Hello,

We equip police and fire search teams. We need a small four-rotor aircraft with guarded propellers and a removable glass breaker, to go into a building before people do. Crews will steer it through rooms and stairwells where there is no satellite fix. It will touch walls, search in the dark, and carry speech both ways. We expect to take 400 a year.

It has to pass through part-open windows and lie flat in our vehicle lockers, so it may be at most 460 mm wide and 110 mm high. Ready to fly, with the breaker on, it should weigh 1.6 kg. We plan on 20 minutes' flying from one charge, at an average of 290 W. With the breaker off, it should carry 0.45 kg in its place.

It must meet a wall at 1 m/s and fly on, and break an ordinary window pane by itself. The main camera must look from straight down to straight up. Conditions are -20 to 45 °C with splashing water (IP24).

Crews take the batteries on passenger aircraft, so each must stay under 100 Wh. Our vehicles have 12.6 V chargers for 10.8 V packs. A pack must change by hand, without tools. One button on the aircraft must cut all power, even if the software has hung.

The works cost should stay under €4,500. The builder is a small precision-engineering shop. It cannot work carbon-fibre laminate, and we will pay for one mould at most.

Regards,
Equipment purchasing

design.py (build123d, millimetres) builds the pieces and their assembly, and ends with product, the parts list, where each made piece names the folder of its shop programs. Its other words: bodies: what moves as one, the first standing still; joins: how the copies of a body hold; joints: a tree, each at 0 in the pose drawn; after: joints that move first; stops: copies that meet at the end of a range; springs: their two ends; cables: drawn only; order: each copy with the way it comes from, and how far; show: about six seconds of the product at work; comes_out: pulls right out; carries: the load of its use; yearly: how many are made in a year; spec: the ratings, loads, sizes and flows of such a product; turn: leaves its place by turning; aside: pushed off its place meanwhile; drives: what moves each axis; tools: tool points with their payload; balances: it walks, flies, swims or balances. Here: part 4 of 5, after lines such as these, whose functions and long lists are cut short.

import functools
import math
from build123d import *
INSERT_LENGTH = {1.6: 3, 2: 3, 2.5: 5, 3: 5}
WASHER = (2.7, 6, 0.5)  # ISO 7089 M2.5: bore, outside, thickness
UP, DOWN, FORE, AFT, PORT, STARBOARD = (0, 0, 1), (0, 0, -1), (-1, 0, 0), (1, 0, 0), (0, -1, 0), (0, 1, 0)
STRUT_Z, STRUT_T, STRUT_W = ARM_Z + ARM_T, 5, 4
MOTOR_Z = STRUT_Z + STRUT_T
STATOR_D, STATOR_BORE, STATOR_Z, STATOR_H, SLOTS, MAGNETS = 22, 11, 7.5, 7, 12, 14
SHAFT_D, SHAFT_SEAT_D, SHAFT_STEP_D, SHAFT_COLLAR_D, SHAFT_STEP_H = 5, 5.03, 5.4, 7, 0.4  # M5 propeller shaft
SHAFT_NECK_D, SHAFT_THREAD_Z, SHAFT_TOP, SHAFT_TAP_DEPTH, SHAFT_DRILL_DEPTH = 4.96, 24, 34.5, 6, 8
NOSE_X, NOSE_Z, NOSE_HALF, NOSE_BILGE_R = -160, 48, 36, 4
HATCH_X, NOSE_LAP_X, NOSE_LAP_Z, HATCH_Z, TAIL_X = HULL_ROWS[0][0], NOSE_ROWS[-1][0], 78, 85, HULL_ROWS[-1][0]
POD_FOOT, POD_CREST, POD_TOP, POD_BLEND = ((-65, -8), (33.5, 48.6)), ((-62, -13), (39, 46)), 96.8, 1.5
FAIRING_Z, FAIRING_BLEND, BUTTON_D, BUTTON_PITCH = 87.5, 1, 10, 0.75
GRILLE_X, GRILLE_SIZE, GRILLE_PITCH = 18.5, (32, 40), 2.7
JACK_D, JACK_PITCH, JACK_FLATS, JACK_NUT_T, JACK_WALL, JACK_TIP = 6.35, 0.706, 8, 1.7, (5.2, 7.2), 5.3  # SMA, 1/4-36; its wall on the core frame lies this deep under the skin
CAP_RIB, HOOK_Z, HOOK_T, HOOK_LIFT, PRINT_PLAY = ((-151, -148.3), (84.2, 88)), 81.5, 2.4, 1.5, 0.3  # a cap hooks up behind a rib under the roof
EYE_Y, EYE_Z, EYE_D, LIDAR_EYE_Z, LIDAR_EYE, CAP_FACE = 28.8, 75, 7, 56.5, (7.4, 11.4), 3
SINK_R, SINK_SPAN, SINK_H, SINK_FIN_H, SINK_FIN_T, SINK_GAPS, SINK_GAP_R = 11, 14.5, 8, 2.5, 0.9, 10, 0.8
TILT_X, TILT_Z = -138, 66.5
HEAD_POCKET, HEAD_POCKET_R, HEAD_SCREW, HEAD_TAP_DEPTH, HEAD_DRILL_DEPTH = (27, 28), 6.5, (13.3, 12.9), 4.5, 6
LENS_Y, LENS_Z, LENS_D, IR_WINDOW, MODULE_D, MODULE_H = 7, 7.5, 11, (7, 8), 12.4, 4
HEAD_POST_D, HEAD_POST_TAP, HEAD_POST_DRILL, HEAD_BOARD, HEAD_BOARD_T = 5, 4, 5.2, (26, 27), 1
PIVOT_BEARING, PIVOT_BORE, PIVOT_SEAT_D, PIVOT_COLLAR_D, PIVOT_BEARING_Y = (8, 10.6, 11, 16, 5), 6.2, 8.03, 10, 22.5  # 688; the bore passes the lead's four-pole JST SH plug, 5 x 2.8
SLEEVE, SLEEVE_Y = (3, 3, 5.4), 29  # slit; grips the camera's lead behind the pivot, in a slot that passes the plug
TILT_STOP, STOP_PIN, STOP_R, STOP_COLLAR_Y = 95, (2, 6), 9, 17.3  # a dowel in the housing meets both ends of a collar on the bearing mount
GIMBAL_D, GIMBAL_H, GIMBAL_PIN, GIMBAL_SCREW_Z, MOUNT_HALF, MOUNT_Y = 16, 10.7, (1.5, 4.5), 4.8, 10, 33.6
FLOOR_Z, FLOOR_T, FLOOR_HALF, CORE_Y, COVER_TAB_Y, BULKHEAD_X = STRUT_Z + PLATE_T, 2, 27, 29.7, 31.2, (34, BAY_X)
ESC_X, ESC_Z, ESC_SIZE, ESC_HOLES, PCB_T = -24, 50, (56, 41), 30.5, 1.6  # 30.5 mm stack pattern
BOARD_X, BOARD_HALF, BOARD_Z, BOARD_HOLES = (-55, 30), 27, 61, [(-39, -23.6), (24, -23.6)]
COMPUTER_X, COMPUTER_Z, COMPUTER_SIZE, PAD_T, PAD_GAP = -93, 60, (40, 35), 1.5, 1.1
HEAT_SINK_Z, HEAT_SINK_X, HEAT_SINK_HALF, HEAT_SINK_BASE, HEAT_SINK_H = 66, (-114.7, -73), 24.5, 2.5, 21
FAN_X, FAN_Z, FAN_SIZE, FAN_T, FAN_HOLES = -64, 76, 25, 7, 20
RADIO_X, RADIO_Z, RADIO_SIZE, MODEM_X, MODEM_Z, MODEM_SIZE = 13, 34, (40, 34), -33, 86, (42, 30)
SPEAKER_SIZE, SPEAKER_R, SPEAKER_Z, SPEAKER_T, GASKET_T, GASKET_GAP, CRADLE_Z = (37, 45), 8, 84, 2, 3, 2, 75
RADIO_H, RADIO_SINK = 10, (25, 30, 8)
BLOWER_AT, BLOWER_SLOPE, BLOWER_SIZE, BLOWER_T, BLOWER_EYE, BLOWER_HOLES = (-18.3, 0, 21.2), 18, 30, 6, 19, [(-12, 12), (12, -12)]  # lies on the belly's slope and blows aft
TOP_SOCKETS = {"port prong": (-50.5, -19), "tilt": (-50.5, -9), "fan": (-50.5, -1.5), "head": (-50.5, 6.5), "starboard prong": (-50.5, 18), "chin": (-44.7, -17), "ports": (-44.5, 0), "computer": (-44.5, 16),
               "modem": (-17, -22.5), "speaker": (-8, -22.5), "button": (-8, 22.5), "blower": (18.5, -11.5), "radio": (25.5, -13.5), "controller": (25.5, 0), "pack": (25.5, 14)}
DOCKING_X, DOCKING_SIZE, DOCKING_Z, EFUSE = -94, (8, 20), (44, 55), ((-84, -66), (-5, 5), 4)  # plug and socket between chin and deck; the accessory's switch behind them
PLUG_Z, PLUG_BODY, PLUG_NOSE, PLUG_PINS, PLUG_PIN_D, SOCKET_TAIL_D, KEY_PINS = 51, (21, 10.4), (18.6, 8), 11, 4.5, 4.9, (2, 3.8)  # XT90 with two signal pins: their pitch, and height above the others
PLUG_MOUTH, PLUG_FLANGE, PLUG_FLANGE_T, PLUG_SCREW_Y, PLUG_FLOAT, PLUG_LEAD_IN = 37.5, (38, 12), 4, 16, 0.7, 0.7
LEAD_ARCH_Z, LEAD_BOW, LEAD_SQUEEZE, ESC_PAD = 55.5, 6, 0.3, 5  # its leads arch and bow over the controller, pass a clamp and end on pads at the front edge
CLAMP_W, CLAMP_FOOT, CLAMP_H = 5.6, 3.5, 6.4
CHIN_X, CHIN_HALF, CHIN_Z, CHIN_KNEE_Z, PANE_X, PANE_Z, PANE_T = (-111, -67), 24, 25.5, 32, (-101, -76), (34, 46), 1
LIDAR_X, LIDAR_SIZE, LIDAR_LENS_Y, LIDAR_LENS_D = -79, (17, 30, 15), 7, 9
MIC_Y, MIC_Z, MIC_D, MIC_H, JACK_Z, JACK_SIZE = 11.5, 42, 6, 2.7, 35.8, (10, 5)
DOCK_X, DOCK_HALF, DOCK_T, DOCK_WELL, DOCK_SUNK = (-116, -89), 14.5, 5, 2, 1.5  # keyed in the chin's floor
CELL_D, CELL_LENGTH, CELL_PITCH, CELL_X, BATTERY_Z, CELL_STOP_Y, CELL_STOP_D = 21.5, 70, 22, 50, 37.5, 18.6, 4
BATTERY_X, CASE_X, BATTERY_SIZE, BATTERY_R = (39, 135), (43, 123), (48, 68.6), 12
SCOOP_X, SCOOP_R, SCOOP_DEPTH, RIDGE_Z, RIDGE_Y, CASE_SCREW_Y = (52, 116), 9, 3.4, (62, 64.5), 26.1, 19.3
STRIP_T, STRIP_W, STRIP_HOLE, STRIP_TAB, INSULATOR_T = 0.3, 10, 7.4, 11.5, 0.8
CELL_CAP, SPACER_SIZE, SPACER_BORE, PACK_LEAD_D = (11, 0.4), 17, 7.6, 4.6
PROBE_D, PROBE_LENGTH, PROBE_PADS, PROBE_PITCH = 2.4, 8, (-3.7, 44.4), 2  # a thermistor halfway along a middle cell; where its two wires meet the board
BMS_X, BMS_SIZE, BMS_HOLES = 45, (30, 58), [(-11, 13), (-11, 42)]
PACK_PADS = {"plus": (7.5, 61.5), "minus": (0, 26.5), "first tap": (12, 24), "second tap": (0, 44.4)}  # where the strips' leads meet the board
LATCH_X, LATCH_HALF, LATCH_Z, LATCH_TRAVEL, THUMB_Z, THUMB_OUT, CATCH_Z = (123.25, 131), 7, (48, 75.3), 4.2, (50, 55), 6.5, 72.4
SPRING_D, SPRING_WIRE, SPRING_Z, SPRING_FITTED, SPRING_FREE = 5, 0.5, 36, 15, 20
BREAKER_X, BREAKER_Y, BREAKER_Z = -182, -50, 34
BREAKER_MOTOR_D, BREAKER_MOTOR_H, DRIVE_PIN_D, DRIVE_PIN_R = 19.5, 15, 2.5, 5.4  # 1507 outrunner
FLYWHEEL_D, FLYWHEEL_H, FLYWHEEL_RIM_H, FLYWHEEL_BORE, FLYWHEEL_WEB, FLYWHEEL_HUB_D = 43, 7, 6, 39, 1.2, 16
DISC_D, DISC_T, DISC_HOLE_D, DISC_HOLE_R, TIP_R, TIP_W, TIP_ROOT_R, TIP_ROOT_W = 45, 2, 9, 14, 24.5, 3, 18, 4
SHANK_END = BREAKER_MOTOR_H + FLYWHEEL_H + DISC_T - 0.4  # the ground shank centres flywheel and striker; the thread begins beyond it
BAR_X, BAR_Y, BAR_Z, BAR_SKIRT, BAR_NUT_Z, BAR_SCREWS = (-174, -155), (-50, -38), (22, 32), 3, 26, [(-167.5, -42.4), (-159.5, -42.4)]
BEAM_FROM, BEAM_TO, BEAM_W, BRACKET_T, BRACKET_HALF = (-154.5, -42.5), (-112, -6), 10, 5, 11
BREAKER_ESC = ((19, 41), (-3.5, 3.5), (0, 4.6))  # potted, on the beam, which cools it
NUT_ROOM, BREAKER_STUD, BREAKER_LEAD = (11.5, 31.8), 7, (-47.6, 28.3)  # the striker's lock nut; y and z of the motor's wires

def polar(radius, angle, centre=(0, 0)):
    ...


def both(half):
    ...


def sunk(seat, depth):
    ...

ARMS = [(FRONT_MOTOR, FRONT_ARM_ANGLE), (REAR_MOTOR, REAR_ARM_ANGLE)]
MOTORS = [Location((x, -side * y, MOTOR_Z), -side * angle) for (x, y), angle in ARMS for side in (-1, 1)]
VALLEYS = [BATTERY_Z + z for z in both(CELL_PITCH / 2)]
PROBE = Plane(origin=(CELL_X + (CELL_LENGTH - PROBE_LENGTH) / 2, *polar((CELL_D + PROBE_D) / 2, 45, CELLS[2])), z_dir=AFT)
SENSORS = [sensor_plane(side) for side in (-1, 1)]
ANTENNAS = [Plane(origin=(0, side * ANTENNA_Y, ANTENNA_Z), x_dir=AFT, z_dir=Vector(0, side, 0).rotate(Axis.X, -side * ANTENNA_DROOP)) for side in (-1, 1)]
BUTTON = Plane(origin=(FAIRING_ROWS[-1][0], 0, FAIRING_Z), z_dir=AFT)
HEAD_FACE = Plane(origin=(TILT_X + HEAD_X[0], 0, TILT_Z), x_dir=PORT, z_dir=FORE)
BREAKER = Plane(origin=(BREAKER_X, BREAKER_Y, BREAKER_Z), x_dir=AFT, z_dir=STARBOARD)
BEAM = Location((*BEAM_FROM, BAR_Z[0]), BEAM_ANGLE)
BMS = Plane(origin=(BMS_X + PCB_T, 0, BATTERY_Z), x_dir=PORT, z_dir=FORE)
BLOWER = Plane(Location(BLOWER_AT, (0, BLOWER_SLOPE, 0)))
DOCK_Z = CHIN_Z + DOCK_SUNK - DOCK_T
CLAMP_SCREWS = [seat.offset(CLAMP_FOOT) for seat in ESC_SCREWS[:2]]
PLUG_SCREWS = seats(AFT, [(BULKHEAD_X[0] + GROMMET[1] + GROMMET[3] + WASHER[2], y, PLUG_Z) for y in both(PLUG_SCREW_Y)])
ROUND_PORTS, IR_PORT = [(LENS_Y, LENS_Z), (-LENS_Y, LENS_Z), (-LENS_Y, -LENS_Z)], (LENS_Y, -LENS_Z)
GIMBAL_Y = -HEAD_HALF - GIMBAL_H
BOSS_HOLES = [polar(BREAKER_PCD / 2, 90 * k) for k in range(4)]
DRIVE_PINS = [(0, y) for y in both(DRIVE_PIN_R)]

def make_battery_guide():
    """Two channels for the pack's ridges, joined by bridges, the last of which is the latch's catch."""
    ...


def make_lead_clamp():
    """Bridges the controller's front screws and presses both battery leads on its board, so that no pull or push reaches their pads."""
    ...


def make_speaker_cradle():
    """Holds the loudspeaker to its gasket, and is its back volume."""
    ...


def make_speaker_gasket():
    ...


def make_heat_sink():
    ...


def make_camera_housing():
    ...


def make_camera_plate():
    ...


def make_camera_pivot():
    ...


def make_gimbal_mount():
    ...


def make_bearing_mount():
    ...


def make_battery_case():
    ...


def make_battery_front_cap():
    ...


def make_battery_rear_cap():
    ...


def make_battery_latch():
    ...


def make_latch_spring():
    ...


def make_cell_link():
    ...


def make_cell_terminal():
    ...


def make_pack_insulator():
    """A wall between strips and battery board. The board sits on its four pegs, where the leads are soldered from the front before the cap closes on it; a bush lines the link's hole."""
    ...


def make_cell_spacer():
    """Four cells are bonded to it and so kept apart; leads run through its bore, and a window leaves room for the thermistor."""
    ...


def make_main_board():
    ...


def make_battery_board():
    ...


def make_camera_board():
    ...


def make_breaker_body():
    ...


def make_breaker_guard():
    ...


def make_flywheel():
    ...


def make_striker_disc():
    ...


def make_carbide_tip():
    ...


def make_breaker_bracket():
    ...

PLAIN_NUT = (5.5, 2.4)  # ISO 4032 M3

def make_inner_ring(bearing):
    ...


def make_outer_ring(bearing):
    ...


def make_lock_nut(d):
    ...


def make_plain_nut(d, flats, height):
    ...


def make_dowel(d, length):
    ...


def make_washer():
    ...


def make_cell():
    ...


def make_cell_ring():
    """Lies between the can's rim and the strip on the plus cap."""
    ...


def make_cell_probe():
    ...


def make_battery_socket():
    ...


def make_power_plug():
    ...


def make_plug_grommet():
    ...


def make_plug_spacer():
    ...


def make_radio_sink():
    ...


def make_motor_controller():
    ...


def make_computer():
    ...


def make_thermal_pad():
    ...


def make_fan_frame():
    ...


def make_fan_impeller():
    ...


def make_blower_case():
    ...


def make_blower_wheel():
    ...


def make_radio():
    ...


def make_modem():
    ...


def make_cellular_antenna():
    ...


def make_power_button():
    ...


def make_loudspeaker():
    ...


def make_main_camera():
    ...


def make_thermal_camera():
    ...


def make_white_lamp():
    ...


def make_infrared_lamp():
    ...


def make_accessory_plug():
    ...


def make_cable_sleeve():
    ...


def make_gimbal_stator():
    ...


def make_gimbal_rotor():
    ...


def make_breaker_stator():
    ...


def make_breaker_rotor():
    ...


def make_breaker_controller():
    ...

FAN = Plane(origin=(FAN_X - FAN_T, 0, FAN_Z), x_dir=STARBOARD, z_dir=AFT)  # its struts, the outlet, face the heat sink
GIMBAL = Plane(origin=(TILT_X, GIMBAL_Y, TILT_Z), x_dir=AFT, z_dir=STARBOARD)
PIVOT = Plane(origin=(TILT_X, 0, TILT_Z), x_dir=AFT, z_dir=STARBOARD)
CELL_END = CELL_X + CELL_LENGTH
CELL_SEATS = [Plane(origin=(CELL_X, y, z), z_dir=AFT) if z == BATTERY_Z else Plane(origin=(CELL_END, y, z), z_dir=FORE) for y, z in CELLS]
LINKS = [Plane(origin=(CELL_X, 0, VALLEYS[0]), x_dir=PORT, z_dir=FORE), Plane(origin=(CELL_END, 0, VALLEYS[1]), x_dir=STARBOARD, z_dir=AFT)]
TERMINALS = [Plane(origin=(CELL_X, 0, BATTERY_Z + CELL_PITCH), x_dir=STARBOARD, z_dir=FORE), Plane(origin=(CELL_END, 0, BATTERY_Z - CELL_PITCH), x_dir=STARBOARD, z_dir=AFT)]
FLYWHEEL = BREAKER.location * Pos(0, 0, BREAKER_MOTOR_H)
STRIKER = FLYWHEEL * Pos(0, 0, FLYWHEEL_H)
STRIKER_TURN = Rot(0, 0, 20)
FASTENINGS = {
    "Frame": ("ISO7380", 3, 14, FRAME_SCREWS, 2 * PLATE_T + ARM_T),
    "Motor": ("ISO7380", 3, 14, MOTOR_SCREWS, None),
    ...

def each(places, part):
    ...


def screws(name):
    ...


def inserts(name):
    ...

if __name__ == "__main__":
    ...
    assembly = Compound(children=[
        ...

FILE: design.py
        *each([Pos(0, y, 0) for y in both(42.4)], make_cellular_antenna()),  # Cellular antenna
        BUTTON.location * make_power_button(),  # Power button-1
        Pos(GRILLE_X, 0, SPEAKER_Z) * make_loudspeaker(),  # Loudspeaker-1
        Pos(GRILLE_X, 0, SPEAKER_Z + SPEAKER_T) * make_speaker_gasket(),  # Speaker gasket-1
        Location() * make_speaker_cradle(),  # Speaker cradle-1
        Pos(ESC_X, 0, ESC_Z) * make_motor_controller(),  # Motor controller-1
        Pos(ESC_X - ESC_HOLES / 2, 0, ESC_Z + PCB_T) * make_lead_clamp(),  # Lead clamp-1
        Pos(0, 0, PLUG_Z) * make_power_plug(),  # Power plug-1
        *each([sunk(seat, WASHER[2]) for seat in PLUG_SCREWS], make_plug_grommet()),  # Plug grommet
        *each([sunk(seat, WASHER[2]) for seat in PLUG_SCREWS], make_plug_spacer()),  # Plug spacer
        *each([sunk(seat, WASHER[2]) for seat in PLUG_SCREWS], make_washer()),  # Plug washer
        Pos(0, 0, BOARD_Z) * make_main_board(),  # Main board-1
        Pos(COMPUTER_X, 0, COMPUTER_Z) * make_computer(),  # Computer-1
        Pos(COMPUTER_X, 0, HEAT_SINK_Z - PAD_T) * make_thermal_pad(),  # Thermal pad-1
        Pos(0, 0, HEAT_SINK_Z) * make_heat_sink(),  # Heat sink-1
        FAN.location * make_fan_frame(),  # Fan frame-1
        FAN.location * make_fan_impeller(),  # Fan impeller-1
        Pos(RADIO_X, 0, RADIO_Z) * make_radio(),  # Radio-1
        Pos(RADIO_X, 0, RADIO_Z - RADIO_H) * make_radio_sink(),  # Radio sink-1
        BLOWER.location * make_blower_case(),  # Blower case-1
        BLOWER.location * make_blower_wheel(),  # Blower wheel-1
        Pos(MODEM_X, 0, MODEM_Z) * make_modem(),  # Modem-1
        HEAD_FACE.location * make_camera_housing(),  # Camera housing-1
        HEAD_FACE.location * make_camera_plate(),  # Camera plate-1
        HEAD_FACE.location * Pos(0, 0, -MODULE_H - HEAD_BOARD_T) * make_camera_board(),  # Camera board-1
        HEAD_FACE.location * Pos(*ROUND_PORTS[0]) * make_main_camera(),  # Main camera-1
        HEAD_FACE.location * Pos(*ROUND_PORTS[1]) * make_white_lamp(),  # White lamp-1
        HEAD_FACE.location * Pos(*ROUND_PORTS[2]) * make_thermal_camera(),  # Thermal camera-1
        HEAD_FACE.location * Pos(*IR_PORT) * make_infrared_lamp(),  # Infrared lamp-1
        PIVOT.location * make_camera_pivot(),  # Camera pivot-1
        Pos(0, 0, STOP_R) * PIVOT.location * Pos(0, 0, HEAD_POCKET[0] / 2) * make_dowel(*STOP_PIN),  # Stop pin-1
        PIVOT.location * Pos(0, 0, PIVOT_BEARING_Y) * make_inner_ring(PIVOT_BEARING),  # Pivot bearing inner-1
        PIVOT.location * Pos(0, 0, PIVOT_BEARING_Y) * make_outer_ring(PIVOT_BEARING),  # Pivot bearing outer-1
        Location() * make_bearing_mount(),  # Bearing mount-1
        Pos(TILT_X + MOUNT_HALF - SLEEVE[0] / 2, SLEEVE_Y, TILT_Z) * make_cable_sleeve(),  # Cable sleeve-1
        GIMBAL.location * make_gimbal_stator(),  # Gimbal stator-1
        GIMBAL.location * make_gimbal_rotor(),  # Gimbal rotor-1
        Location() * make_gimbal_mount(),  # Gimbal mount-1
        Location() * make_battery_guide(),  # Battery guide-1
        Location() * make_battery_case(),  # Battery case-1
        Location() * make_battery_front_cap(),  # Battery front cap-1
        Location() * make_battery_rear_cap(),  # Battery rear cap-1
        Location() * make_battery_latch(),  # Battery latch-1
        Pos(sum(LATCH_X) / 2, 0, SPRING_Z) * make_latch_spring(),  # Latch spring-1
        *each(CELL_SEATS, make_cell()),  # Cell
        *each(CELL_SEATS, make_cell_ring()),  # Cell ring
        *each([Plane(origin=(CELL_X, 0, z), x_dir=STARBOARD, z_dir=AFT) for z in VALLEYS], make_cell_spacer()),  # Cell spacer
        PROBE.location * make_cell_probe(),  # Cell probe-1
        *each(LINKS, make_cell_link()),  # Cell link
        *each(TERMINALS, make_cell_terminal()),  # Cell terminal
        BMS.offset(BMS.origin.X - CELL_X + STRIP_T).location * make_pack_insulator(),  # Pack insulator-1
        BMS.location * make_battery_board(),  # Battery board-1
        Pos(0, 0, PLUG_Z) * make_battery_socket(),  # Battery socket-1
        Pos(0, 0, DOCK_Z - BRACKET_T) * make_breaker_bracket(),  # Breaker bracket-1
        BREAKER.location * make_breaker_body(),  # Breaker body-1
        BREAKER.location * make_breaker_guard(),  # Breaker guard-1
        BREAKER.location * make_breaker_stator(),  # Breaker stator-1
        BREAKER.location * STRIKER_TURN * make_breaker_rotor(),  # Breaker rotor-1
        FLYWHEEL * STRIKER_TURN * make_flywheel(),  # Flywheel-1
        STRIKER * STRIKER_TURN * make_striker_disc(),  # Striker disc-1
        *each([STRIKER * STRIKER_TURN * Rot(0, 0, angle) for angle in (0, 180)], make_carbide_tip()),  # Carbide tip
        *each([FLYWHEEL * STRIKER_TURN * Pos(x, y, -1.5) for x, y in DRIVE_PINS], make_dowel(DRIVE_PIN_D, 10)),  # Drive pin
        STRIKER * Pos(0, 0, DISC_T) * make_lock_nut(SHAFT_D),  # Striker nut-1
        BEAM * make_breaker_controller(),  # Breaker controller-1
        Pos(CHIN_X[0], 0, JACK_Z) * make_accessory_plug(),  # Accessory plug-1
        *screws("Frame"),  # Frame screw
        *inserts("Frame"),  # Frame insert
        *screws("Motor"),  # Motor screw
        *screws("Shaft"),  # Shaft screw
        *screws("Leg"),  # Leg screw
        *inserts("Leg"),  # Leg insert
        *screws("Strut"),  # Strut screw
        *screws("Rail"),  # Rail screw
        *screws("Front lug"),  # Front lug screw
        *inserts("Front lug"),  # Front lug insert
        *screws("Rear lug"),  # Rear lug screw
        *screws("Tab"),  # Tab screw
        *screws("Shell"),  # Shell screw
        *inserts("Shell"),  # Shell insert
        *screws("Nose"),  # Nose screw
        *inserts("Nose"),  # Nose insert
        *screws("Mount"),  # Mount screw
        *inserts("Mount"),  # Mount insert
        *screws("Tail"),  # Tail screw
        *inserts("Tail"),  # Tail insert
        *screws("Speaker"),  # Speaker screw
        *screws("Guide"),  # Guide screw
        *screws("Hatch"),  # Hatch screw
        *inserts("Hatch"),  # Hatch insert
        *screws("Cap"),  # Cap screw
        *inserts("Cap"),  # Cap insert
        *screws("Belly"),  # Belly screw
        *inserts("Belly"),  # Belly insert
        *screws("Chin"),  # Chin screw
        *inserts("Chin"),  # Chin insert
        *screws("Lidar"),  # Lidar screw
        *screws("Dock"),  # Dock screw
        *inserts("Dock"),  # Dock insert
        *screws("Bracket"),  # Bracket screw
        *screws("Controller"),  # Controller screw
        *screws("Clamp"),  # Clamp screw
        *screws("Board"),  # Board screw
        *screws("Computer"),  # Computer screw
        *screws("Heat sink"),  # Heat sink screw
        *screws("Fan"),  # Fan screw
        *screws("Radio"),  # Radio screw
        *screws("Blower"),  # Blower screw
        *screws("Modem"),  # Modem screw
        *screws("Plug"),  # Plug screw
        *screws("Pack"),  # Pack screw
        *screws("Sink"),  # Sink screw
        *inserts("Sink"),  # Sink insert
        *screws("Head"),  # Head screw
        *screws("Head board"),  # Head board screw
        *screws("Tilt"),  # Tilt screw
        *screws("Gimbal"),  # Gimbal screw
        *screws("Boss"),  # Boss screw
        *screws("Rim"),  # Rim screw
        *inserts("Rim"),  # Rim insert
        *screws("Bar"),  # Bar screw

        *each([Pos(x, y, BAR_NUT_Z) * Rot(0, 0, 90) for x, y in BAR_SCREWS], make_plain_nut(3, *PLAIN_NUT)),  # Bar nut
    ])


# ---- The product
def copies(name, first=1, last=None):
    return [f"{name}-{k}" for k in range(first, (last or first) + 1)]


def all_of(name, kind="screw"):
    return copies(f"{name} {kind}", 1, len(FASTENINGS[name][3]))


def made(material, finish, *names, **more):
    return {name: {"folder": name.lower().replace(" ", "_"), "material": material, "finish": finish, **more} for name in names}


def bought(what, finish, grams, material="steel", **more):
    return {"bought": what, "finish": finish, "grams": grams, "material": material, **more}


def thread(d, pitch, start, end, male=False):
    return {"male": male, "d": d, "pitch": pitch, "from": list(start), "to": list(end)}


def tapped(d, pitch, spots, z0, z1):
    return [thread(d, pitch, (x, y, z0), (x, y, z1)) for x, y in spots]


def put(names, way=None, travel=30):
    return {"put": [names] if isinstance(names, str) else list(names), **({"from": list(way), "travel": travel} if way else {})}


def moved(name, *path):
    return {"put": [name], "path": [list(move) for move in path]}


def fit(name, kind="screw", only=None, travel=None):
    """The steps that put a fastening's screws or inserts in, one step for each direction."""
    ways = {}
    for k, (copy, seat) in enumerate(zip(all_of(name, kind), FASTENINGS[name][3])):
        if only is None or k in only:
            ways.setdefault(tuple(round(v, 4) for v in seat.z_dir), []).append(copy)
    return [put(names, way, travel or FASTENINGS[name][2] + 12) for way, names in ways.items()]


def group(name, *steps):
    return {"group": name, "steps": list(steps)}


def leads(d, cores, *corners, bodies=("frame", "frame"), split=1, lay=(1, -2, 3), gap=1.5):
    """Cores side by side along straight runs, bent round at the corners and parted to their terminals at each end; their first points lie on the first body."""
    points, lay = [Vector(c) for c in corners], Vector(lay)
    ways = [(b - a).normalized() for a, b in zip(points, points[1:])]
    route = [(points[0], ways[0])]
    for corner, before, after in zip(points[1:], ways, ways[1:]):
        back = (2.8 + len(cores) / 2) * d * math.tan(math.radians(before.get_angle(after)) / 2)
        route += [(corner - before * back, before), (corner + after * back, after)]
    route.append((points[-1], ways[-1]))
    beside = lambda way, core, k: (lay - way * lay.dot(way)).normalized() * (d + gap * (k in (0, len(route) - 1))) * (core - (len(cores) - 1) / 2)
    return [{"d": d, "finish": finish, "through": [[bodies[k >= split], [round(v, 2) for v in p + beside(way, core, k)], [round(v, 3) for v in way]] for k, (p, way) in enumerate(route)]}
            for core, finish in enumerate(cores)]


def phase_wires(side):
    """Three wires from each winding, along the arm under its cover, to the controller's edge."""
    wire_z, pad = STRUT_Z + 0.95, (-ESC_SIZE[1] / 2, ESC_Z + PCB_T / 2)
    for (motor, angle), far, bend, pad_x in zip(ARMS, (80, 112), ((-48.6, -31, 45), (-19.5, -35, 42.8)), (-47.5, -20)):
        for k in (-1, 0, 1):
            on_arm = lambda r, z: (*polar(1.8 * k, angle - 90, polar(r, angle, motor)), z)
            route = [on_arm(9, MOTOR_Z + STATOR_Z - 2), on_arm(19, wire_z), on_arm(far, wire_z), (bend[0] + 2.1 * k, *bend[1:]), (pad_x + 2.1 * k, *pad)]
            yield from leads(1.6, BLACK, *[(x, -side * y, z) for x, y, z in route])


def battery_lead(side, core):
    """Out of the plug, up over the controller in a slack bow, and through the clamp to its pad."""
    y, tail, pad, clamp = side * PLUG_PINS / 2, PLUG_MOUTH - 19.5, ESC_X - ESC_SIZE[0] / 2 + ESC_PAD, CLAMP_SCREWS[0].origin.X + CLAMP_W / 2
    arch, low = ESC_X + ESC_SIZE[0] / 2 - 2, ESC_Z + PCB_T + PACK_LEAD_D / 2
    route = [(tail, y, PLUG_Z), (arch, y, LEAD_ARCH_Z), ((arch + clamp) / 2, y + side * LEAD_BOW, LEAD_ARCH_Z), (clamp, y, low), (pad, y, low)]
    return {"d": PACK_LEAD_D, "finish": core[0], "through": [["frame", list(point), list(FORE)] for point in route]}


def down_into(socket, z=BOARD_Z + 14):
    x, y = TOP_SOCKETS[socket]
    return [(x, y, z), (x, y, BOARD_Z + PCB_T)]


def round_the_edge(socket, y):
    """From under the main board, up round its aft edge and down into a socket."""
    x, top = BOARD_X[1] + 2.5, BOARD_Z + 9
    return [(x, y, BOARD_Z - 2.2), (x, TOP_SOCKETS[socket][1], top), *down_into(socket, top)]


def from_the_nose(socket, y, z=BOARD_Z + 14):
    """Aft beside the heat sink to a socket under the hatch."""
    return [(-113, y, z), (-64, y, z), *down_into(socket, z)]


def prong_leads(side):
    sensor, index = SENSORS[(side + 1) // 2], (side + 1) // 2
    at = lambda x, z: tuple((sensor.location * Pos(x, 0, z)).position)
    here = lambda *points: [(x, side * y, z) for x, y, z in points]
    prong = ("port prong", "starboard prong")[index]
    yield from leads(0.6, PAIR, *here((NOSE_X + CAP_FACE + 5, 28.8, 77.5), (-147, 28, 79), (-126, 26, 79)), *from_the_nose(prong, side * 24, BOARD_Z + 17))
    yield from leads(0.6, PAIR, at(-SINK_SPAN / 2, -3.5), at(-SINK_SPAN / 2 + 1, -6.5), *here((-133.5, 28, 53), (-124, 26, 55.5)), *from_the_nose(prong, side * 24, BOARD_Z + 15))
    yield from leads(0.6, PAIR, at(SINK_SPAN / 2, -2), at(SINK_SPAN / 2 - 1, -6.5), at(-3, -7.5), *here((-133.5, 31, 53), (-124, 30, 55.5)), *from_the_nose(prong, side * 26, BOARD_Z + 13))
    yield from leads(0.6, PAIR, *here((CHIN_X[0] + 1 + MIC_H, MIC_Y, MIC_Z), (-103, 10, MIC_Z), (-100, 6, 39.5), (DOCKING_X, 6, 39.5), (DOCKING_X, 6, DOCKING_Z[0])))
    jack = ANTENNAS[index].offset(-JACK_WALL[1] - 2.2).origin
    yield from leads(1.1, COAX, tuple(jack), *here((1, 20.3, 55.8), (10, 21.5, 55), (10, 21.5, 30), (10, RADIO_SIZE[1] / 2 - 1, 29)))
    yield from leads(0.8, COAX, *here((-21, 42.4, POD_TOP - 8), (-21, 41, HATCH_Z + 1), (-21, 28, HATCH_Z + 1), (-21, 20, MODEM_Z - 0.8), (-21, MODEM_SIZE[1] / 2, MODEM_Z - 0.8)))


def over_controller(x, rise=0):
    return tuple((BEAM * Pos(x, sum(BREAKER_ESC[1]) / 2, BREAKER_ESC[2][1] + rise)).position)


NYLON, ANODISED, LACQUER = "#1e1e20 plastic", "#1b1b1d anodised aluminium", "#1b1b1d paint"
RED, BLACK, WHITE, COAX, DATA = ["red rubber"], ["black rubber"], ["white rubber"], ["grey rubber"], ["blue rubber", "white rubber"]
PAIR = RED + BLACK
ROTORS = ["front port rotor", "front starboard rotor", "rear port rotor", "rear starboard rotor"]
ROTOR_PROPELLERS = ["Propeller CW-1", "Propeller CCW-1", "Propeller CCW-2", "Propeller CW-2"]
ROTOR_HAND = (-1, 1, 1, -1)
HEAD_MODULES = ["Main camera-1", "White lamp-1", "Thermal camera-1", "Infrared lamp-1"]
CAPS = ["Port prong cap-1", "Starboard prong cap-1"]
GIMBAL_MOTOR = "gimbal motor 16 mm 12 V (7 to 17 V) 6 W with angle sensor and driver"
BREAKER_MOTOR = "brushless outrunner motor 1507 2700 rpm/V 12 V 150 W with long ground shaft, M5 at its end"
WOUND_STATOR = "frameless motor stator 2207, 12 slots, wound for 2400 rpm/V, 12 V 35 A"
AXIAL_FAN = "fan 25 x 7 with brushless motor, 5 V 0.6 W"
RADIAL_FAN = "splash-proof blower fan 30 x 30 x 6 with brushless motor, 0.45 L/s, 5 V 0.5 W"
INSERT_HOSTS = {"Frame": ["Core frame-1"], "Shell": ["Core frame-1"], "Nose": ["Core frame-1"], "Chin": ["Core frame-1"], "Belly": ["Core frame-1"], "Tail": ["Core frame-1"],
                "Leg": ["Port leg-1", "Starboard leg-1"], "Front lug": ["Nose shell-1"], "Cap": ["Nose shell-1"], "Hatch": ["Main shell-1"],
                "Mount": ["Gimbal mount-1", "Bearing mount-1"], "Dock": ["Lidar housing-1"], "Sink": [CAPS[0], CAPS[0], CAPS[1], CAPS[1]],
                "Rim": ["Breaker guard-1"]}
ARM_COPIES = [f"{name} arm-{k}" for name in ("Front", "Rear") for k in (1, 2)]
ARM_DOWELS = dict(zip(ARM_COPIES, ((1, 3), (2, 4), (5, 7), (6, 8))))
PACK = ["Battery case-1", "Battery front cap-1", "Battery rear cap-1", "Battery board-1", "Battery socket-1", "Pack insulator-1", "Cell probe-1", "Latch spring-1", *copies("Cell", 1, 6),
        *copies("Cell link", 1, 2), *copies("Cell terminal", 1, 2), *copies("Cell ring", 1, 6), *copies("Cell spacer", 1, 2), *all_of("Pack")]
STRIP_CELLS = {"Cell link-1": (1, 2, 3, 4), "Cell link-2": (3, 4, 5, 6), "Cell terminal-1": (5, 6), "Cell terminal-2": (1, 2)}


def rotor_parts(k):
    return [f"Motor shaft-{k}", f"Motor bell-{k}", f"Magnet ring-{k}", f"Shaft screw-{k}", f"Shaft washer-{k}", f"Preload ring-{k}", f"Propeller nut-{k}", ROTOR_PROPELLERS[k - 1], *copies("Motor bearing inner", 2 * k - 1, 2 * k)]


def motor_steps(k):
    bearing = lambda n: [f"Motor bearing outer-{n}", f"Motor bearing inner-{n}"]
    return [group(f"bell {k}", put(f"Motor bell-{k}"), put(f"Motor shaft-{k}", DOWN, 25), put(f"Magnet ring-{k}", DOWN, 20)),
            group(f"motor {k}", put(f"Motor base-{k}"), put(bearing(2 * k - 1), DOWN, 10), put(bearing(2 * k), UP, 10), put([f"Stator core-{k}", f"Stator winding-{k}"], UP, 15),
                  put(f"@bell {k}", UP, 20), put(f"Preload ring-{k}", DOWN, 5), put(f"Shaft washer-{k}", DOWN, 5), *fit("Shaft", only=[k - 1]))]


def cap_steps(index):
    k, out, pair = index + 1, tuple(round(v, 4) for v in SENSORS[index].z_dir), (2 * index, 2 * index + 1)
    return [group(f"pod {k}", put(f"Finned sink-{k}"), put([f"Pod camera-{k}", f"Pod lamp-{k}"], [-v for v in out], 12)),
            group(f"cap {k}", put(CAPS[index]), *fit("Sink", "insert", pair), put([f"Tracking camera-{k}", *["Forward lidar-1"] * index], AFT, 50), put(f"@pod {k}", out, 12), *fit("Sink", only=pair))]


def antenna_way(index):
    return tuple(round(v, 4) for v in ANTENNAS[index].z_dir)


def jack_steps(index):
    return [moved(f"Antenna jack-{index + 1}", [-17 * v for v in antenna_way(index)], (0, 0, 30)), put(f"Jack nut-{index + 1}", antenna_way(index), 14)]


product = {
    "name": "Indoor tactical quadcopter with glass breaker",
    "yearly": 400,
    "balances": True,  # it flies
    "pieces": {
        **made("aluminium 7075-T6", ANODISED, "Centre plate", "Guard rail", "Front arm", "Rear arm", "Front strut", "Rear strut", "Breaker bracket"),
        **made("PA12", NYLON, "Port leg", "Starboard leg", "Port arm cover", "Starboard arm cover", "Core frame", "Battery guide", "Top hatch", "Belly pan", "Nose shell",
               "Port prong cap", "Starboard prong cap", "Lidar housing", "Antenna socket", "Speaker cradle", "Lead clamp", "Bearing mount", "Gimbal mount", "Battery case",
               "Battery front cap", "Battery rear cap", "Battery latch", "Cell spacer", "Pack insulator", "Breaker body", "Breaker guard"),
        **made("PA6-GF30", NYLON, "Main shell"),
        **made("aluminium 6061-T6", ANODISED, "Guard post", "Motor base", "Motor bell", "Accessory rail"),
        **made("aluminium 6061-T6", "#4a4a4e anodised aluminium", "Finned sink", "Camera housing", "Camera plate"),
        **made("aluminium 6063-T6", "aluminium", "Heat sink"),
        **made("stainless steel 303", "stainless steel", "Camera pivot", "Flywheel"),
        **made("stainless steel 303", "stainless steel", "Motor shaft", threads=[thread(SHAFT_D, 0.8, (0, 0, SHAFT_THREAD_Z), (0, 0, SHAFT_TOP), male=True)]),
        **made("alloy steel 42CrMo4", "brass", "Striker disc"),
        **made("copper", "copper", "Cell link", "Cell terminal"),
        **made("acrylic", "#6f6e7c plastic", "Side pane"),
        **made("foam", "black foam", "Speaker gasket"),
        **made("stainless steel 304", "stainless steel", "Latch spring"),
        **made("FR4", "green plastic", "Main board", "Battery board", "Camera board"),
        "Stator core": bought(WOUND_STATOR, "steel", 8),
        "Stator winding": bought(WOUND_STATOR, "copper", 6, "copper"),
        "Magnet ring": bought("frameless motor rotor ring 2207, 14 magnets N52", "#2c2c2f paint", 11),
        "Motor bearing outer": {"bought": "BEARING 684"},
        "Motor bearing inner": {"bought": "BEARING 684"},
        "Pivot bearing outer": {"bought": "BEARING 688"},
        "Pivot bearing inner": {"bought": "BEARING 688"},
        "Propeller CW": bought("propeller 5.9 x 3.5 inch, three blades, clockwise", "#38383b plastic", 4.5, "PC"),
        "Propeller CCW": bought("propeller 5.9 x 3.5 inch, three blades, anticlockwise", "#38383b plastic", 4.5, "PC"),
        "Propeller nut": bought("flanged nylon-insert nut M5, DIN 6926", "blackened steel", 2, threads=tapped(SHAFT_D, 0.8, [(0, 0)], 0, 7.5)),
        "Pod camera": bought("USB tracking camera module, 5 V 0.2 W", "#20302c plastic", 1.5, "glass"),
        "Pod lamp": bought("infrared LED lamp with lens, 3 V 1 W", "chrome", 1.5, "glass"),
        "Tracking camera": bought("USB fisheye tracking camera module, 5 V 0.2 W", "#3b3d58 plastic", 2, "glass"),
        "Forward lidar": bought("USB time-of-flight lidar sensor module, 117 degrees, 5 V 0.8 W", "#a59da0 plastic", 3, "glass"),
        "Downward lidar": bought("laser rangefinder sensor, 50 m, 5 V 0.5 W", "dark grey plastic", 10, "ABS",
                                 threads=[thread(2, 0.4, (0, y, 3), (0, y - math.copysign(4, y), 3)) for y in both(LIDAR_SIZE[1] / 2)]),
        "Microphone": bought("electret microphone capsule 6 mm with membrane", "black felt", 0.3, "aluminium"),
        "Accessory socket": bought("keyed accessory socket, 4 poles, 15 A", "black plastic", 1, "PA6"),
        "Accessory plug": bought("keyed accessory plug, 4 poles, 15 A", "black plastic", 1, "PA6"),
        "Chin socket": bought("keyed docking socket, 2 poles of 15 A and 8 signal poles", "black plastic", 1.5, "PA6"),
        "Chin plug": bought("keyed docking plug, 2 poles of 15 A and 8 signal poles", "black plastic", 1.5, "PA6"),
        "Accessory switch": bought("high-side power switch module with electronic fuse and enable input, 18 V 15 A", "#202838 plastic", 2, "FR4"),
        "Antenna jack": bought("SMA bulkhead jack", "brass", 3, "brass", threads=[thread(JACK_D, JACK_PITCH, (0, 0, 0.8 - JACK_WALL[1]), (0, 0, JACK_TIP), male=True)]),
        "Jack nut": bought("thin nut 1/4-36", "brass", 0.4, "brass", threads=tapped(JACK_D, JACK_PITCH, [(0, 0)], 0, JACK_NUT_T)),
        "Rod antenna": bought("rod antenna 2.1 to 2.5 GHz with SMA plug", NYLON, 10, "ABS", threads=tapped(JACK_D, JACK_PITCH, [(0, 0)], PRINT_PLAY, JACK_TIP)),
        "Cellular antenna": bought("LTE bar antenna with U.FL lead", "dark grey plastic", 3, "ceramic"),
        "Power button": bought("sealed push button switch M10, 24 V 0.1 A", "#141416 plastic", 5, "PA6", threads=[thread(BUTTON_D, BUTTON_PITCH, (0, 0, 0), (0, 0, -6), male=True)]),
        "Loudspeaker": bought("waterproof loudspeaker 4 ohm 3 W, 92 dB at 1 W", "black plastic", 18, "ABS"),
        "Motor controller": bought("four-channel brushless motor controller 12.6 V 4 x 45 A with capacitor", "#202838 plastic", 24, "FR4"),
        "Power plug": bought("XT90 panel plug with two signal pins, 90 A", "yellow plastic", 10, "PA6",
                             threads=[thread(2.5, 0.45, (BULKHEAD_X[0], s.origin.Y, 0), (BULKHEAD_X[0] - PLUG_FLANGE_T, s.origin.Y, 0)) for s in PLUG_SCREWS]),
        "Plug grommet": bought("silicone damping grommet 4 x 6.8, 30 Shore A", "black rubber", 0.1, "silicone"),
        "Plug spacer": bought("spacer sleeve 2.7 x 4 x 2.5", "brass", 0.15, "brass"),
        "Battery socket": bought("XT90 board socket with two signal pins, 90 A", "yellow plastic", 7, "PA6"),
        "Computer": bought("autonomy computer module with Ethernet and seven USB ports, 10.8 V (7 to 17 V) 8 W", "#1c3a28 plastic", 16, "FR4"),
        "Thermal pad": bought("self-adhesive thermal gap pad 20 x 20 x 1.5", "grey rubber", 1.5, "silicone"),
        "Fan frame": bought(AXIAL_FAN, "black plastic", 3.5, "PBT"),
        "Fan impeller": bought(AXIAL_FAN, "black plastic", 1.5, "PBT"),
        "Blower case": bought(RADIAL_FAN, "black plastic", 4, "PBT", threads=tapped(2, 0.4, BLOWER_HOLES, 0, BLOWER_T)),
        "Blower wheel": bought(RADIAL_FAN, "black plastic", 1.5, "PBT"),
        "Radio": bought("mesh radio module 2.1 to 2.5 GHz with Ethernet, 10.8 V (7 to 17 V) 5 W", "aluminium", 30, "aluminium"),
        "Radio sink": bought("self-adhesive heat sink 25 x 30 x 8", "aluminium", 6.5, "aluminium"),
        "Modem": bought("USB LTE modem module, 5 V 2 W", "aluminium", 10, "FR4"),
        "Main camera": bought("USB camera module 13 MP with image processor, 146 degrees, on pins, 5 V 0.5 W", "#101012 plastic", 7, "glass"),
        "Thermal camera": bought("USB thermal camera module 160 x 120, on pins, 5 V 0.15 W", "#4654d8 plastic", 2, "glass"),
        "White lamp": bought("white LED lamp with lens, on pins, 3 V 1 W", "chrome", 1.5, "glass"),
        "Infrared lamp": bought("infrared LED lamp with diffuser, on pins, 3 V 1 W", "#b9b7c0 plastic", 1.5, "glass"),
        "Gimbal stator": bought(GIMBAL_MOTOR, LACQUER, 5, "aluminium", threads=tapped(1.6, 0.35, [(0, y) for y in both(GIMBAL_SCREW_Z)], 0, 3.4)),
        "Gimbal rotor": bought(GIMBAL_MOTOR, LACQUER, 4, "aluminium", threads=tapped(2, 0.4, [(0, 0)], GIMBAL_H, GIMBAL_H - 3.8)),
        "Cable sleeve": bought("slit rubber cable sleeve 3 x 3 x 5.4", "black rubber", 0.1, "rubber CR"),
        "Cell": bought("lithium-ion cell 21700, 3.6 V 4.5 Ah 45 A", "#7d8288 plastic", 70),
        "Cell ring": bought("self-adhesive fish paper insulating ring, 21 mm", "#3f6b4e card", 0.1, "card"),
        "Cell probe": bought("NTC thermistor probe 10k, insulated, 2.4 x 8 with leads", "black plastic", 0.2, "ceramic"),
        "Breaker stator": bought(BREAKER_MOTOR, LACQUER, 9, "aluminium", threads=tapped(2, 0.4, BOSS_HOLES, 0, 3.6)),
        "Breaker rotor": bought(BREAKER_MOTOR, LACQUER, 7, threads=[thread(SHAFT_D, 0.8, (0, 0, SHANK_END), (0, 0, BREAKER_MOTOR_H + FLYWHEEL_H + DISC_T + BREAKER_STUD), male=True)]),
        "Breaker controller": bought("brushless motor controller 12.6 V 20 A", "black plastic", 3, "FR4"),
        "Carbide tip": bought("tungsten carbide brazing tip 6.5 x 4 x 2, dovetailed", "dark grey steel", 0.5, "tungsten carbide"),
        "Drive pin": {"bought": "ISO2338 2.5x10"},
        "Arm dowel": {"bought": "ISO2338 3x8"},
        "Stop pin": {"bought": "ISO2338 2x6"},
        "Preload ring": {"bought": "ORING 4x1"},
        "Shaft washer": {"bought": "ISO7089 M2.5"},
        "Plug washer": {"bought": "ISO7089 M2.5"},
        "Bar nut": {"bought": "ISO4032 M3"},
        "Lug nut": {"bought": "ISO10511 M3", "finish": "blackened steel"},
        "Striker nut": {"bought": "ISO7040 M5"},
        **{f"{name} screw": {"bought": f"{standard} {'M' * (standard != 'TAPPING')}{size}x{length}", "finish": "stainless steel" if name in ("Hatch", "Boss", "Sink") else "blackened steel"}
           for name, (standard, size, length, _, _) in FASTENINGS.items()},
        **{f"{name} insert": {"bought": f"INSERT M{FASTENINGS[name][1]}x{INSERT_LENGTH[FASTENINGS[name][1]]}"} for name in INSERT_HOSTS},
    },
    "bodies": {
        "frame": ["Centre plate-1"],
        **{name: rotor_parts(k) for k, name in enumerate(ROTORS, 1)},
        "camera": ["Camera housing-1", "Camera plate-1", "Camera board-1", *HEAD_MODULES, "Camera pivot-1", "Stop pin-1", "Pivot bearing inner-1", "Gimbal rotor-1", *all_of("Head"), *all_of("Head board"), *all_of("Tilt")],
        "striker": ["Breaker rotor-1", "Flywheel-1", "Striker disc-1", "Striker nut-1", *copies("Carbide tip", 1, 2), *copies("Drive pin", 1, 2)],
        "fan": ["Fan impeller-1"],
        "blower": ["Blower wheel-1"],
        "battery": PACK,
        "latch": ["Battery latch-1"],
    },
    "joins": [
        # inserts are melted into the nylon, where their knurls hold them
        *[[insert, hosts[k % len(hosts)], "press"] for name, hosts in INSERT_HOSTS.items() for k, insert in enumerate(all_of(name, "insert"))],
        *[join for k in range(1, 5) for join in (
            [f"Stator core-{k}", f"Motor base-{k}", "glue"], [f"Magnet ring-{k}", f"Motor bell-{k}", "glue"], [f"Motor shaft-{k}", f"Motor bell-{k}", "press"],
            *[[f"Motor bearing outer-{n}", f"Motor base-{k}", "press"] for n in (2 * k - 1, 2 * k)])],
        *[[f"Arm dowel-{k}", name, "press"] for name, dowels in ARM_DOWELS.items() for k in dowels],
        *[join for k in (1, 2) for join in (
            [f"Pod camera-{k}", f"Finned sink-{k}", "glue"], [f"Pod lamp-{k}", f"Finned sink-{k}", "glue"], [f"Tracking camera-{k}", CAPS[k - 1], "glue"],
            [f"Side pane-{k}", "Lidar housing-1", "glue"], [f"Microphone-{k}", "Lidar housing-1", "glue"], [f"Cellular antenna-{k}", "Top hatch-1", "glue"],
            [f"Antenna socket-{k}", f"Rod antenna-{k}", "glue"], [f"Drive pin-{k}", "Flywheel-1", "press"])],
        *[[tip, "Striker disc-1", "solder"] for tip in copies("Carbide tip", 1, 2)],  # silver-brazed by torch
        *[[module, "Camera board-1", "solder"] for module in HEAD_MODULES],
        *[[module, "Camera plate-1", "glue"] for module in HEAD_MODULES],
        *[[strip, f"Cell-{k}", "weld"] for strip, cells in STRIP_CELLS.items() for k in cells],  # by laser
        *[[f"Cell spacer-{n}", f"Cell-{k}", "glue"] for n in (1, 2) for k in STRIP_CELLS[f"Cell link-{n}"]],
        *[join for k in range(1, 7) for join in ([f"Cell ring-{k}", f"Cell-{k}", "glue"], [f"Cell-{k}", "Battery case-1", "glue"])],  # bedded in silicone
        ["Cell probe-1", "Cell-3", "glue"],  # in a bead of heat-conducting silicone
        ["Chin plug-1", "Lidar housing-1", "glue"], ["Chin socket-1", "Core frame-1", "glue"], ["Accessory switch-1", "Core frame-1", "glue"], ["Radio sink-1", "Radio-1", "glue"], ["Stop pin-1", "Camera housing-1", "press"],
        ["Forward lidar-1", CAPS[1], "glue"], ["Accessory socket-1", "Lidar housing-1", "glue"],
        ["Accessory plug-1", "Accessory socket-1", "press"],  # held by its contacts' springs and pulled out by hand
        *[[f"Shaft screw-{k}", f"Motor shaft-{k}", "glue"] for k in range(1, 5)],  # threadlocker
        ["Thermal pad-1", "Heat sink-1", "glue"], ["Speaker gasket-1", "Loudspeaker-1", "glue"], ["Battery socket-1", "Battery board-1", "solder"],
        ["Camera pivot-1", "Camera housing-1", "press"], ["Pivot bearing inner-1", "Camera pivot-1", "press"], ["Pivot bearing outer-1", "Bearing mount-1", "glue"],
        ["Breaker controller-1", "Breaker bracket-1", "glue"], ["Pack insulator-1", "Cell link-1", "glue"], ["Cable sleeve-1", "Bearing mount-1", "glue"],
    ],
    "joints": [
        *[{"name": name, "type": "hinge", "on": "frame", "moves": name, "at": list(m.position), "axis": list(UP)} for name, m in zip(ROTORS, MOTORS)],
        {"name": "tilt", "type": "hinge", "on": "frame", "moves": "camera", "at": [TILT_X, 0, TILT_Z], "axis": list(STARBOARD), "range": list(both(TILT_STOP))},
        {"name": "breaker", "type": "hinge", "on": "frame", "moves": "striker", "at": list(BREAKER.origin), "axis": list(STARBOARD)},
        {"name": "fan", "type": "hinge", "on": "frame", "moves": "fan", "at": list(FAN.origin), "axis": list(FAN.z_dir)},
        {"name": "blower", "type": "hinge", "on": "frame", "moves": "blower", "at": list(BLOWER_AT), "axis": list(BLOWER.z_dir)},
        {"name": "battery", "type": "slide", "on": "frame", "moves": "battery", "at": [CASE_X[0], 0, RIDGE_Z[0]], "axis": list(AFT), "range": [0, 115], "comes_out": True, "after": {"latch": LATCH_TRAVEL}},
        {"name": "latch", "type": "slide", "on": "battery", "moves": "latch", "at": [sum(LATCH_X) / 2, 0, THUMB_Z[0]], "axis": list(DOWN), "range": [0, LATCH_TRAVEL]},
    ],
    "stops": [{"joint": "latch", "at": at, "between": ["Battery latch-1", "Battery rear cap-1"]} for at in (0, LATCH_TRAVEL)]
    + [{"joint": "tilt", "at": at, "between": ["Stop pin-1", "Bearing mount-1"]} for at in both(TILT_STOP)]
    + [{"joint": "battery", "at": 0, "between": ["Battery front cap-1", "Core frame-1"]}],
    "springs": [{"copy": "Latch spring-1", "from": ["battery", [sum(LATCH_X) / 2, 0, SPRING_Z]], "to": ["latch", [sum(LATCH_X) / 2, 0, SPRING_Z + SPRING_FITTED]]}],
    # Rotors: 4 mN m an ampere, 15 A rated and 25 A in the winding while a rotor speeds up. Hovering, a propeller lifts 4.5 N at 14,100 rpm and 0.049 N m.
    #   At full throttle the pack sags to 8.8 V and they reach 18,400 rpm at 21 A each: 30 N in all.
    # Tilt: the head's unbalance asks 1.4 mN m. Breaker: 3.5 mN m an ampere; at 29,000 rpm, reached in 2 s, its wheel holds 65 J and the tips run at 74 m/s.
    #   Flywheel, striker and rotor are balanced as one to G6.3 (0.12 g mm), and each flight motor's bell likewise; the spots drilled for it are left out
    "drives": [
        *[{"joint": name, "by": [f"Stator core-{k}", f"Magnet ring-{k}"], "rated": 0.06, "peak": 0.1, "speed": 120000} for k, name in enumerate(ROTORS, 1)],
        {"joint": "tilt", "by": ["Gimbal stator-1", "Gimbal rotor-1"], "rated": 0.005, "peak": 0.01, "speed": 180},
        {"joint": "breaker", "by": ["Breaker stator-1", "Breaker rotor-1"], "rated": 0.025, "peak": 0.05, "speed": 174000},
        {"joint": "fan", "by": ["Fan frame-1", "Fan impeller-1"], "rated": 0.0002, "peak": 0.0004, "speed": 60000},
        {"joint": "blower", "by": ["Blower case-1", "Blower wheel-1"], "rated": 0.00015, "peak": 0.0003, "speed": 60000},
    ],
    "tools": [{"on": "Accessory rail-1", "at": [sum(DOCK_X) / 2, 0, DOCK_Z], "payload_kg": 0.45}],
    # Battery rail, 10.8 V (12.6 V full), 37 A hovering with the breaker and 87 A at full throttle: cells (90 A), strips, battery board (protection, 90 A fuse), XT90, 10 AWG leads, motor controller,
    #   which limits the sum of its channels and its accessory output to 87 A.
    #   A thermistor on a middle cell has its own pair to the battery board, which charges only from 0 to 45 C and reports through a signal pin of the XT90: the aircraft throttles back from 65 C and lands.
    #   A charger of 12.6 V needs only the two power pins, and wakes the pack as it is plugged in.
    #   Each rotor: one 45 A channel of the motor controller, three 20 AWG phase wires under its arm cover; commutation by back-EMF, braking electrical.
    #   Breaker: 14 A while it runs up and 3 A after, from the controller through the accessory switch (15 A electronic fuse, off without its enable signal), the chin's plug and the accessory socket to its own controller.
    # Avionics rail, 10.8 V 3 A: controller harness to the main board and its 5 A fuse; feeds the computer, the radio and the gimbal motor (own driver and angle sensor), which all run down to 7 V.
    # 5 V 3 A, from the main board's converter: fan, blower, modem, lidars, tracking cameras, loudspeaker amplifier, pod lamps (low-side switches) and the camera board by four cores through the pivot.
    #   The fan cools the computer. The blower runs whenever the pack is on, and drives 0.35 L/s of outside air through the radio's fins: its 5 W lift it about 33 K, to 78 C at 45 C.
    # 3.3 V 0.3 A, from its regulator: flight controller, inertial sensor and microphones.
    # Pictures: main and thermal camera through the camera board's USB hub, the other cameras and the forward lidar by their own USB pairs, all across the main board to the computer.
    #   The computer sends video and sound to the radio by its own Ethernet lead, and to the modem by USB; the flight controller takes only commands, by serial lines.
    # On, off and stop: the button on the tail joins the battery's plus to the XT90's other signal pin, and so to the battery board. A short press wakes the pack; held for a second, it opens the pack's switches
    #   with no processor in the way, which cuts the current to all drives and all else; the striker's wheel runs on until it has its brake. The pilot's command disarms the drives, and a lost link lands the aircraft.
    "cables": [
        *[wire for side in (-1, 1) for wire in (*phase_wires(side), *prong_leads(side))],
        battery_lead(-1, RED), battery_lead(1, BLACK),
        *leads(0.8, PAIR, (-0.5, 14, ESC_Z + 3.5), (-0.5, 14, BOARD_Z - 2.2), *round_the_edge("controller", 4), lay=STARBOARD, gap=0.4),
        *leads(0.6, PAIR, (PLUG_MOUTH - 15.5, 0, PLUG_Z + KEY_PINS[1]), (15, 0, PLUG_Z + KEY_PINS[1]), (15, 14, BOARD_Z - 2.2), *round_the_edge("pack", 14), gap=0.4),
        *leads(0.8, PAIR, (16, -8, RADIO_Z), (16, -8, 38.5), (16, -21, 38.5), (16, -21, BOARD_Z - 2.2), *round_the_edge("radio", -14), gap=0.4),
        *leads(0.6, PAIR, tuple(BLOWER.from_local_coords((-6, -BLOWER_SIZE / 2, BLOWER_T / 2))), (-18, -17.2, 26), (-4, -17.6, 26), (13, -19.3, 26), (13, -19.3, BOARD_Z - 2.2), *round_the_edge("blower", -10), gap=0.4),
        *leads(0.9, DATA, (COMPUTER_X + COMPUTER_SIZE[0] / 2, 0, COMPUTER_Z + 2), (-68, 0, COMPUTER_Z + 2), (-58, 0, BOARD_Z - 1.8), (10, 0, BOARD_Z - 1.8), (10, 0, RADIO_Z), lay=STARBOARD, gap=0.4),
        *[wire for socket, y, cores in (("computer", 4, PAIR), ("ports", -4, DATA))
          for wire in leads(0.8, cores, (COMPUTER_X + COMPUTER_SIZE[0] / 2, y, COMPUTER_Z + 2), (-58, y, COMPUTER_Z + 2), (-58, y, 78), *down_into(socket, 78), lay=STARBOARD, gap=0.4)],
        *leads(0.7, PAIR, (FAN_X, 11.5, 71.5), (-58, 10.5, 71.5), *down_into("fan", 71.5)),
        *leads(0.9, PAIR, (MODEM_X + MODEM_SIZE[0] / 2 - 3, -9, MODEM_Z - PCB_T), (-15, -9, BOARD_Z + 16), (-36, -6, BOARD_Z + 15), (-36, -20, BOARD_Z + 14), *down_into("modem")),  # long enough to lay the hatch aside
        *leads(0.9, PAIR, (GRILLE_X, -14, SPEAKER_Z - 1), (GRILLE_X, -14, 71.5), *down_into("speaker", 71)),
        *leads(0.8, PAIR, (BUTTON.origin.X - 14, 0, FAIRING_Z), (117, 0, FAIRING_Z - 1), (108, 0, 78), (56, 0, 78), (44, 3, 73.5), (20, 8, 73), *down_into("button", 72.5)),
        *leads(0.7, PAIR, (TILT_X - 3, 7, TILT_Z), (TILT_X, 10.5, TILT_Z), (TILT_X, SLEEVE_Y, TILT_Z), (-122, SLEEVE_Y, TILT_Z), *from_the_nose("head", 28.5, BOARD_Z + 15), bodies=("camera", "frame"), split=3),
        *leads(0.9, PAIR, (TILT_X + GIMBAL_D / 2, GIMBAL_Y + 2, TILT_Z), (-125, -26, TILT_Z), (-120, -28.5, 69), *from_the_nose("tilt", -28.5, BOARD_Z + 15)),
        *leads(0.6, PAIR, (NOSE_X + CAP_FACE + 7, 26, 55), (-126, 24.3, 55), (-120, 24, 61), *from_the_nose("starboard prong", 23, BOARD_Z + 12)),
        *leads(0.7, PAIR, (LIDAR_X - LIDAR_SIZE[0] / 2, -3.5, 39), (DOCKING_X + 2, -3.5, 39), (DOCKING_X + 2, -3.5, DOCKING_Z[0]), lay=STARBOARD, gap=0.4),
        *leads(0.7, PAIR, (DOCKING_X, -7, DOCKING_Z[1]), (DOCKING_X, -7, 58), (-70, -7, 58), (-66, -3, 57), (-58, -3, 57), (-57, -15, 60), (-57, -15, 73), *down_into("chin", 73), gap=0.4),
        *leads(1.6, PAIR, (CHIN_X[0] + 6, 0, JACK_Z), (DOCKING_X - 1, 1, JACK_Z), (DOCKING_X - 1, 1, DOCKING_Z[0]), lay=STARBOARD, gap=0.4),
        *[wire for start, end in ((DOCKING_X + DOCKING_SIZE[0] / 2, EFUSE[0][0]), (EFUSE[0][1], ESC_X - ESC_SIZE[0] / 2)) for wire in leads(1.6, PAIR, (start, 0, ESC_Z + 3.7), (end, 0, ESC_Z + 3.7), lay=STARBOARD, gap=0.4)],
        *leads(1.6, PAIR, (CHIN_X[0] - 5, 0, JACK_Z), (-126, 0, JACK_Z), over_controller(38, 9.2), over_controller(38)),
        *leads(1.6, 3 * BLACK, over_controller(BREAKER_ESC[0][0], -2), over_controller(10, -1), (-150.5, *BREAKER_LEAD), (BREAKER_X + 7.3, *BREAKER_LEAD), lay=UP, gap=0),
        *[wire for pad, d, core, start in (("plus", PACK_LEAD_D, RED, CELL_X - STRIP_T), ("minus", PACK_LEAD_D, BLACK, CELL_END), ("first tap", 1, WHITE, CELL_X - STRIP_T))
          for wire in leads(d, core, (start, *PACK_PADS[pad]), (BMS_X + PCB_T, *PACK_PADS[pad]), bodies=("battery", "battery"))],
        *leads(1, WHITE, (CELL_END, 0, VALLEYS[1] - STRIP_HOLE / 2 + 0.5), (CELL_X + 1, 0, VALLEYS[1] - STRIP_HOLE / 2 + 0.5), (BMS_X + PCB_T, *PACK_PADS["second tap"]), bodies=("battery", "battery")),

        *leads(0.6, 2 * BLACK, tuple(PROBE.origin), (PROBE.origin.X - 5, -1.9, 46.5), (CELL_X - 0.2, -1.9, 46.5), (BMS_X + PCB_T, *PROBE_PADS), bodies=("battery", "battery"), lay=STARBOARD, gap=PROBE_PITCH - 0.6),
    ],
    "order": [
        group("core", put("Core frame-1"), *[step for name in ("Frame", "Shell", "Tail", "Nose", "Chin", "Belly") for step in fit(name, "insert")], put(["Chin socket-1", "Accessory switch-1"], UP, 30), put(copies("Plug grommet", 1, 2), AFT, 8)),
        *[group(name.lower(), put(name), put([f"Arm dowel-{k}" for k in dowels], UP, 10)) for name, dowels in ARM_DOWELS.items()],
        *[group(f"antenna {k}", put(f"Rod antenna-{k}"), put(f"Antenna socket-{k}", [-v for v in antenna_way(k - 1)], 40)) for k in (1, 2)],
        group("radio", put("Radio-1"), put("Radio sink-1", DOWN, 5)),
        *[step for k in range(1, 5) for step in motor_steps(k)],
        group("belly", put("Belly pan-1"), put(["Blower case-1", "Blower wheel-1"], [round(v, 4) for v in BLOWER.z_dir], 20), *fit("Blower")),
        group("port leg", put("Port leg-1"), *fit("Leg", "insert", (0, 2))),
        group("starboard leg", put("Starboard leg-1"), *fit("Leg", "insert", (1, 3))),
        group("cooler", put("Heat sink-1"), put("Thermal pad-1", DOWN, 5)),
        group("speaker", put("Speaker cradle-1"), put("Loudspeaker-1", UP, 12), put("Speaker gasket-1", UP, 5)),
        group("shell", put("Main shell-1"), *fit("Hatch", "insert"), put("Power button-1", AFT, 20), moved("@speaker", (0, 0, -15), (-10, 0, 0), (0, 0, -75)), *fit("Speaker"),
              put("Battery guide-1", DOWN, 75), *fit("Guide")),
        group("hatch", put("Top hatch-1"), put(copies("Cellular antenna", 1, 2), DOWN, 15), put("Modem-1", DOWN, 10), *fit("Modem")),
        # the board's own parts are reflowed first; once the plate holds the modules square, their pins are soldered by iron on the board's open back
        group("face", put("Camera board-1"), put(HEAD_MODULES, FORE, 6), put("Camera plate-1", FORE, 18), *fit("Head board")),
        group("gimbal mount", put("Gimbal mount-1"), *fit("Mount", "insert", [0])),
        group("idler", put("Bearing mount-1"), *fit("Mount", "insert", [1]), put(["Pivot bearing outer-1", "Pivot bearing inner-1"], PORT, 10)),
        group("head", put("Camera housing-1"), put(["Gimbal stator-1", "Gimbal rotor-1"], PORT, 10), *fit("Tilt", travel=40), put(["Camera pivot-1", "Stop pin-1"], STARBOARD, 8), put("@face", FORE, 15), *fit("Head"),
              put("@idler", STARBOARD, 14), put("Cable sleeve-1", AFT, 6), put("@gimbal mount", PORT, 8), *fit("Gimbal")),
        *cap_steps(0), *cap_steps(1),
        group("nose", put("Nose shell-1"), *fit("Front lug", "insert"), *fit("Cap", "insert"), put("@head", FORE, 40), *fit("Mount"), *[moved(f"@cap {k}", (0, 0, -HOOK_LIFT), (-50, 0, 0)) for k in (1, 2)], *fit("Cap", travel=25)),
        group("chin", put("Lidar housing-1"), *fit("Dock", "insert"), put("Side pane-1", PORT, 5), put("Side pane-2", STARBOARD, 5), *[moved(f"Microphone-{k}", (5, 0, 0), (0, 0, 15)) for k in (1, 2)],
              put("Accessory socket-1", FORE, 10), put("Downward lidar-1", UP, 25), *fit("Lidar"), put("Chin plug-1", UP, 10), put("Accessory rail-1", DOWN, 8), *fit("Dock")),
        group("protection", put("Battery board-1"), put("Battery socket-1", FORE, 5)),
        # the strips carry their leads when they are welded on; the leads are soldered to the board's open front
        group("cells", put("Cell spacer-1"), put(copies("Cell", 1, 4), AFT, 75), put("Cell probe-1", UP, 10), put("Cell spacer-2", UP, 20), put(copies("Cell", 5, 6), UP, 20),
              put([f"Cell ring-{k}" for k in (1, 2, 5, 6)], FORE, 5), put(copies("Cell ring", 3, 4), AFT, 5), put(["Cell link-2", "Cell terminal-2"], AFT, 5), put(["Cell link-1", "Cell terminal-1"], FORE, 5),
              put("Pack insulator-1", FORE, 8), put("@protection", FORE, 8)),
        group("bolt", put("Battery latch-1"), put("Latch spring-1", DOWN, 8)),
        group("rear cap", put("Battery rear cap-1"), put("@bolt", FORE, 22)),
        group("pack", put("Battery case-1"), put("@cells", FORE, 85), put("Battery front cap-1", FORE, 22), put("@rear cap", AFT, 10), *fit("Pack")),
        group("wheel", put("Flywheel-1"), put(copies("Drive pin", 1, 2), STARBOARD, 12)),
        group("striker", put("Striker disc-1"), put(copies("Carbide tip", 1, 2), STARBOARD, 5)),
        group("guard", put("Breaker guard-1"), *fit("Rim", "insert")),
        group("bracket", put("Breaker bracket-1"), put("Breaker controller-1", UP, 12)),
        group("breaker", put("Breaker body-1"), put(copies("Bar nut", 1, 2), STARBOARD, 14), put(["Breaker stator-1", "Breaker rotor-1"], STARBOARD, 20), *fit("Boss"), put("@wheel", STARBOARD, 20), put("@striker", STARBOARD, 12),
              put("Striker nut-1", STARBOARD, 10), put("@guard", STARBOARD, 18), *fit("Rim"), put("@bracket", DOWN, 30), *fit("Bar")),
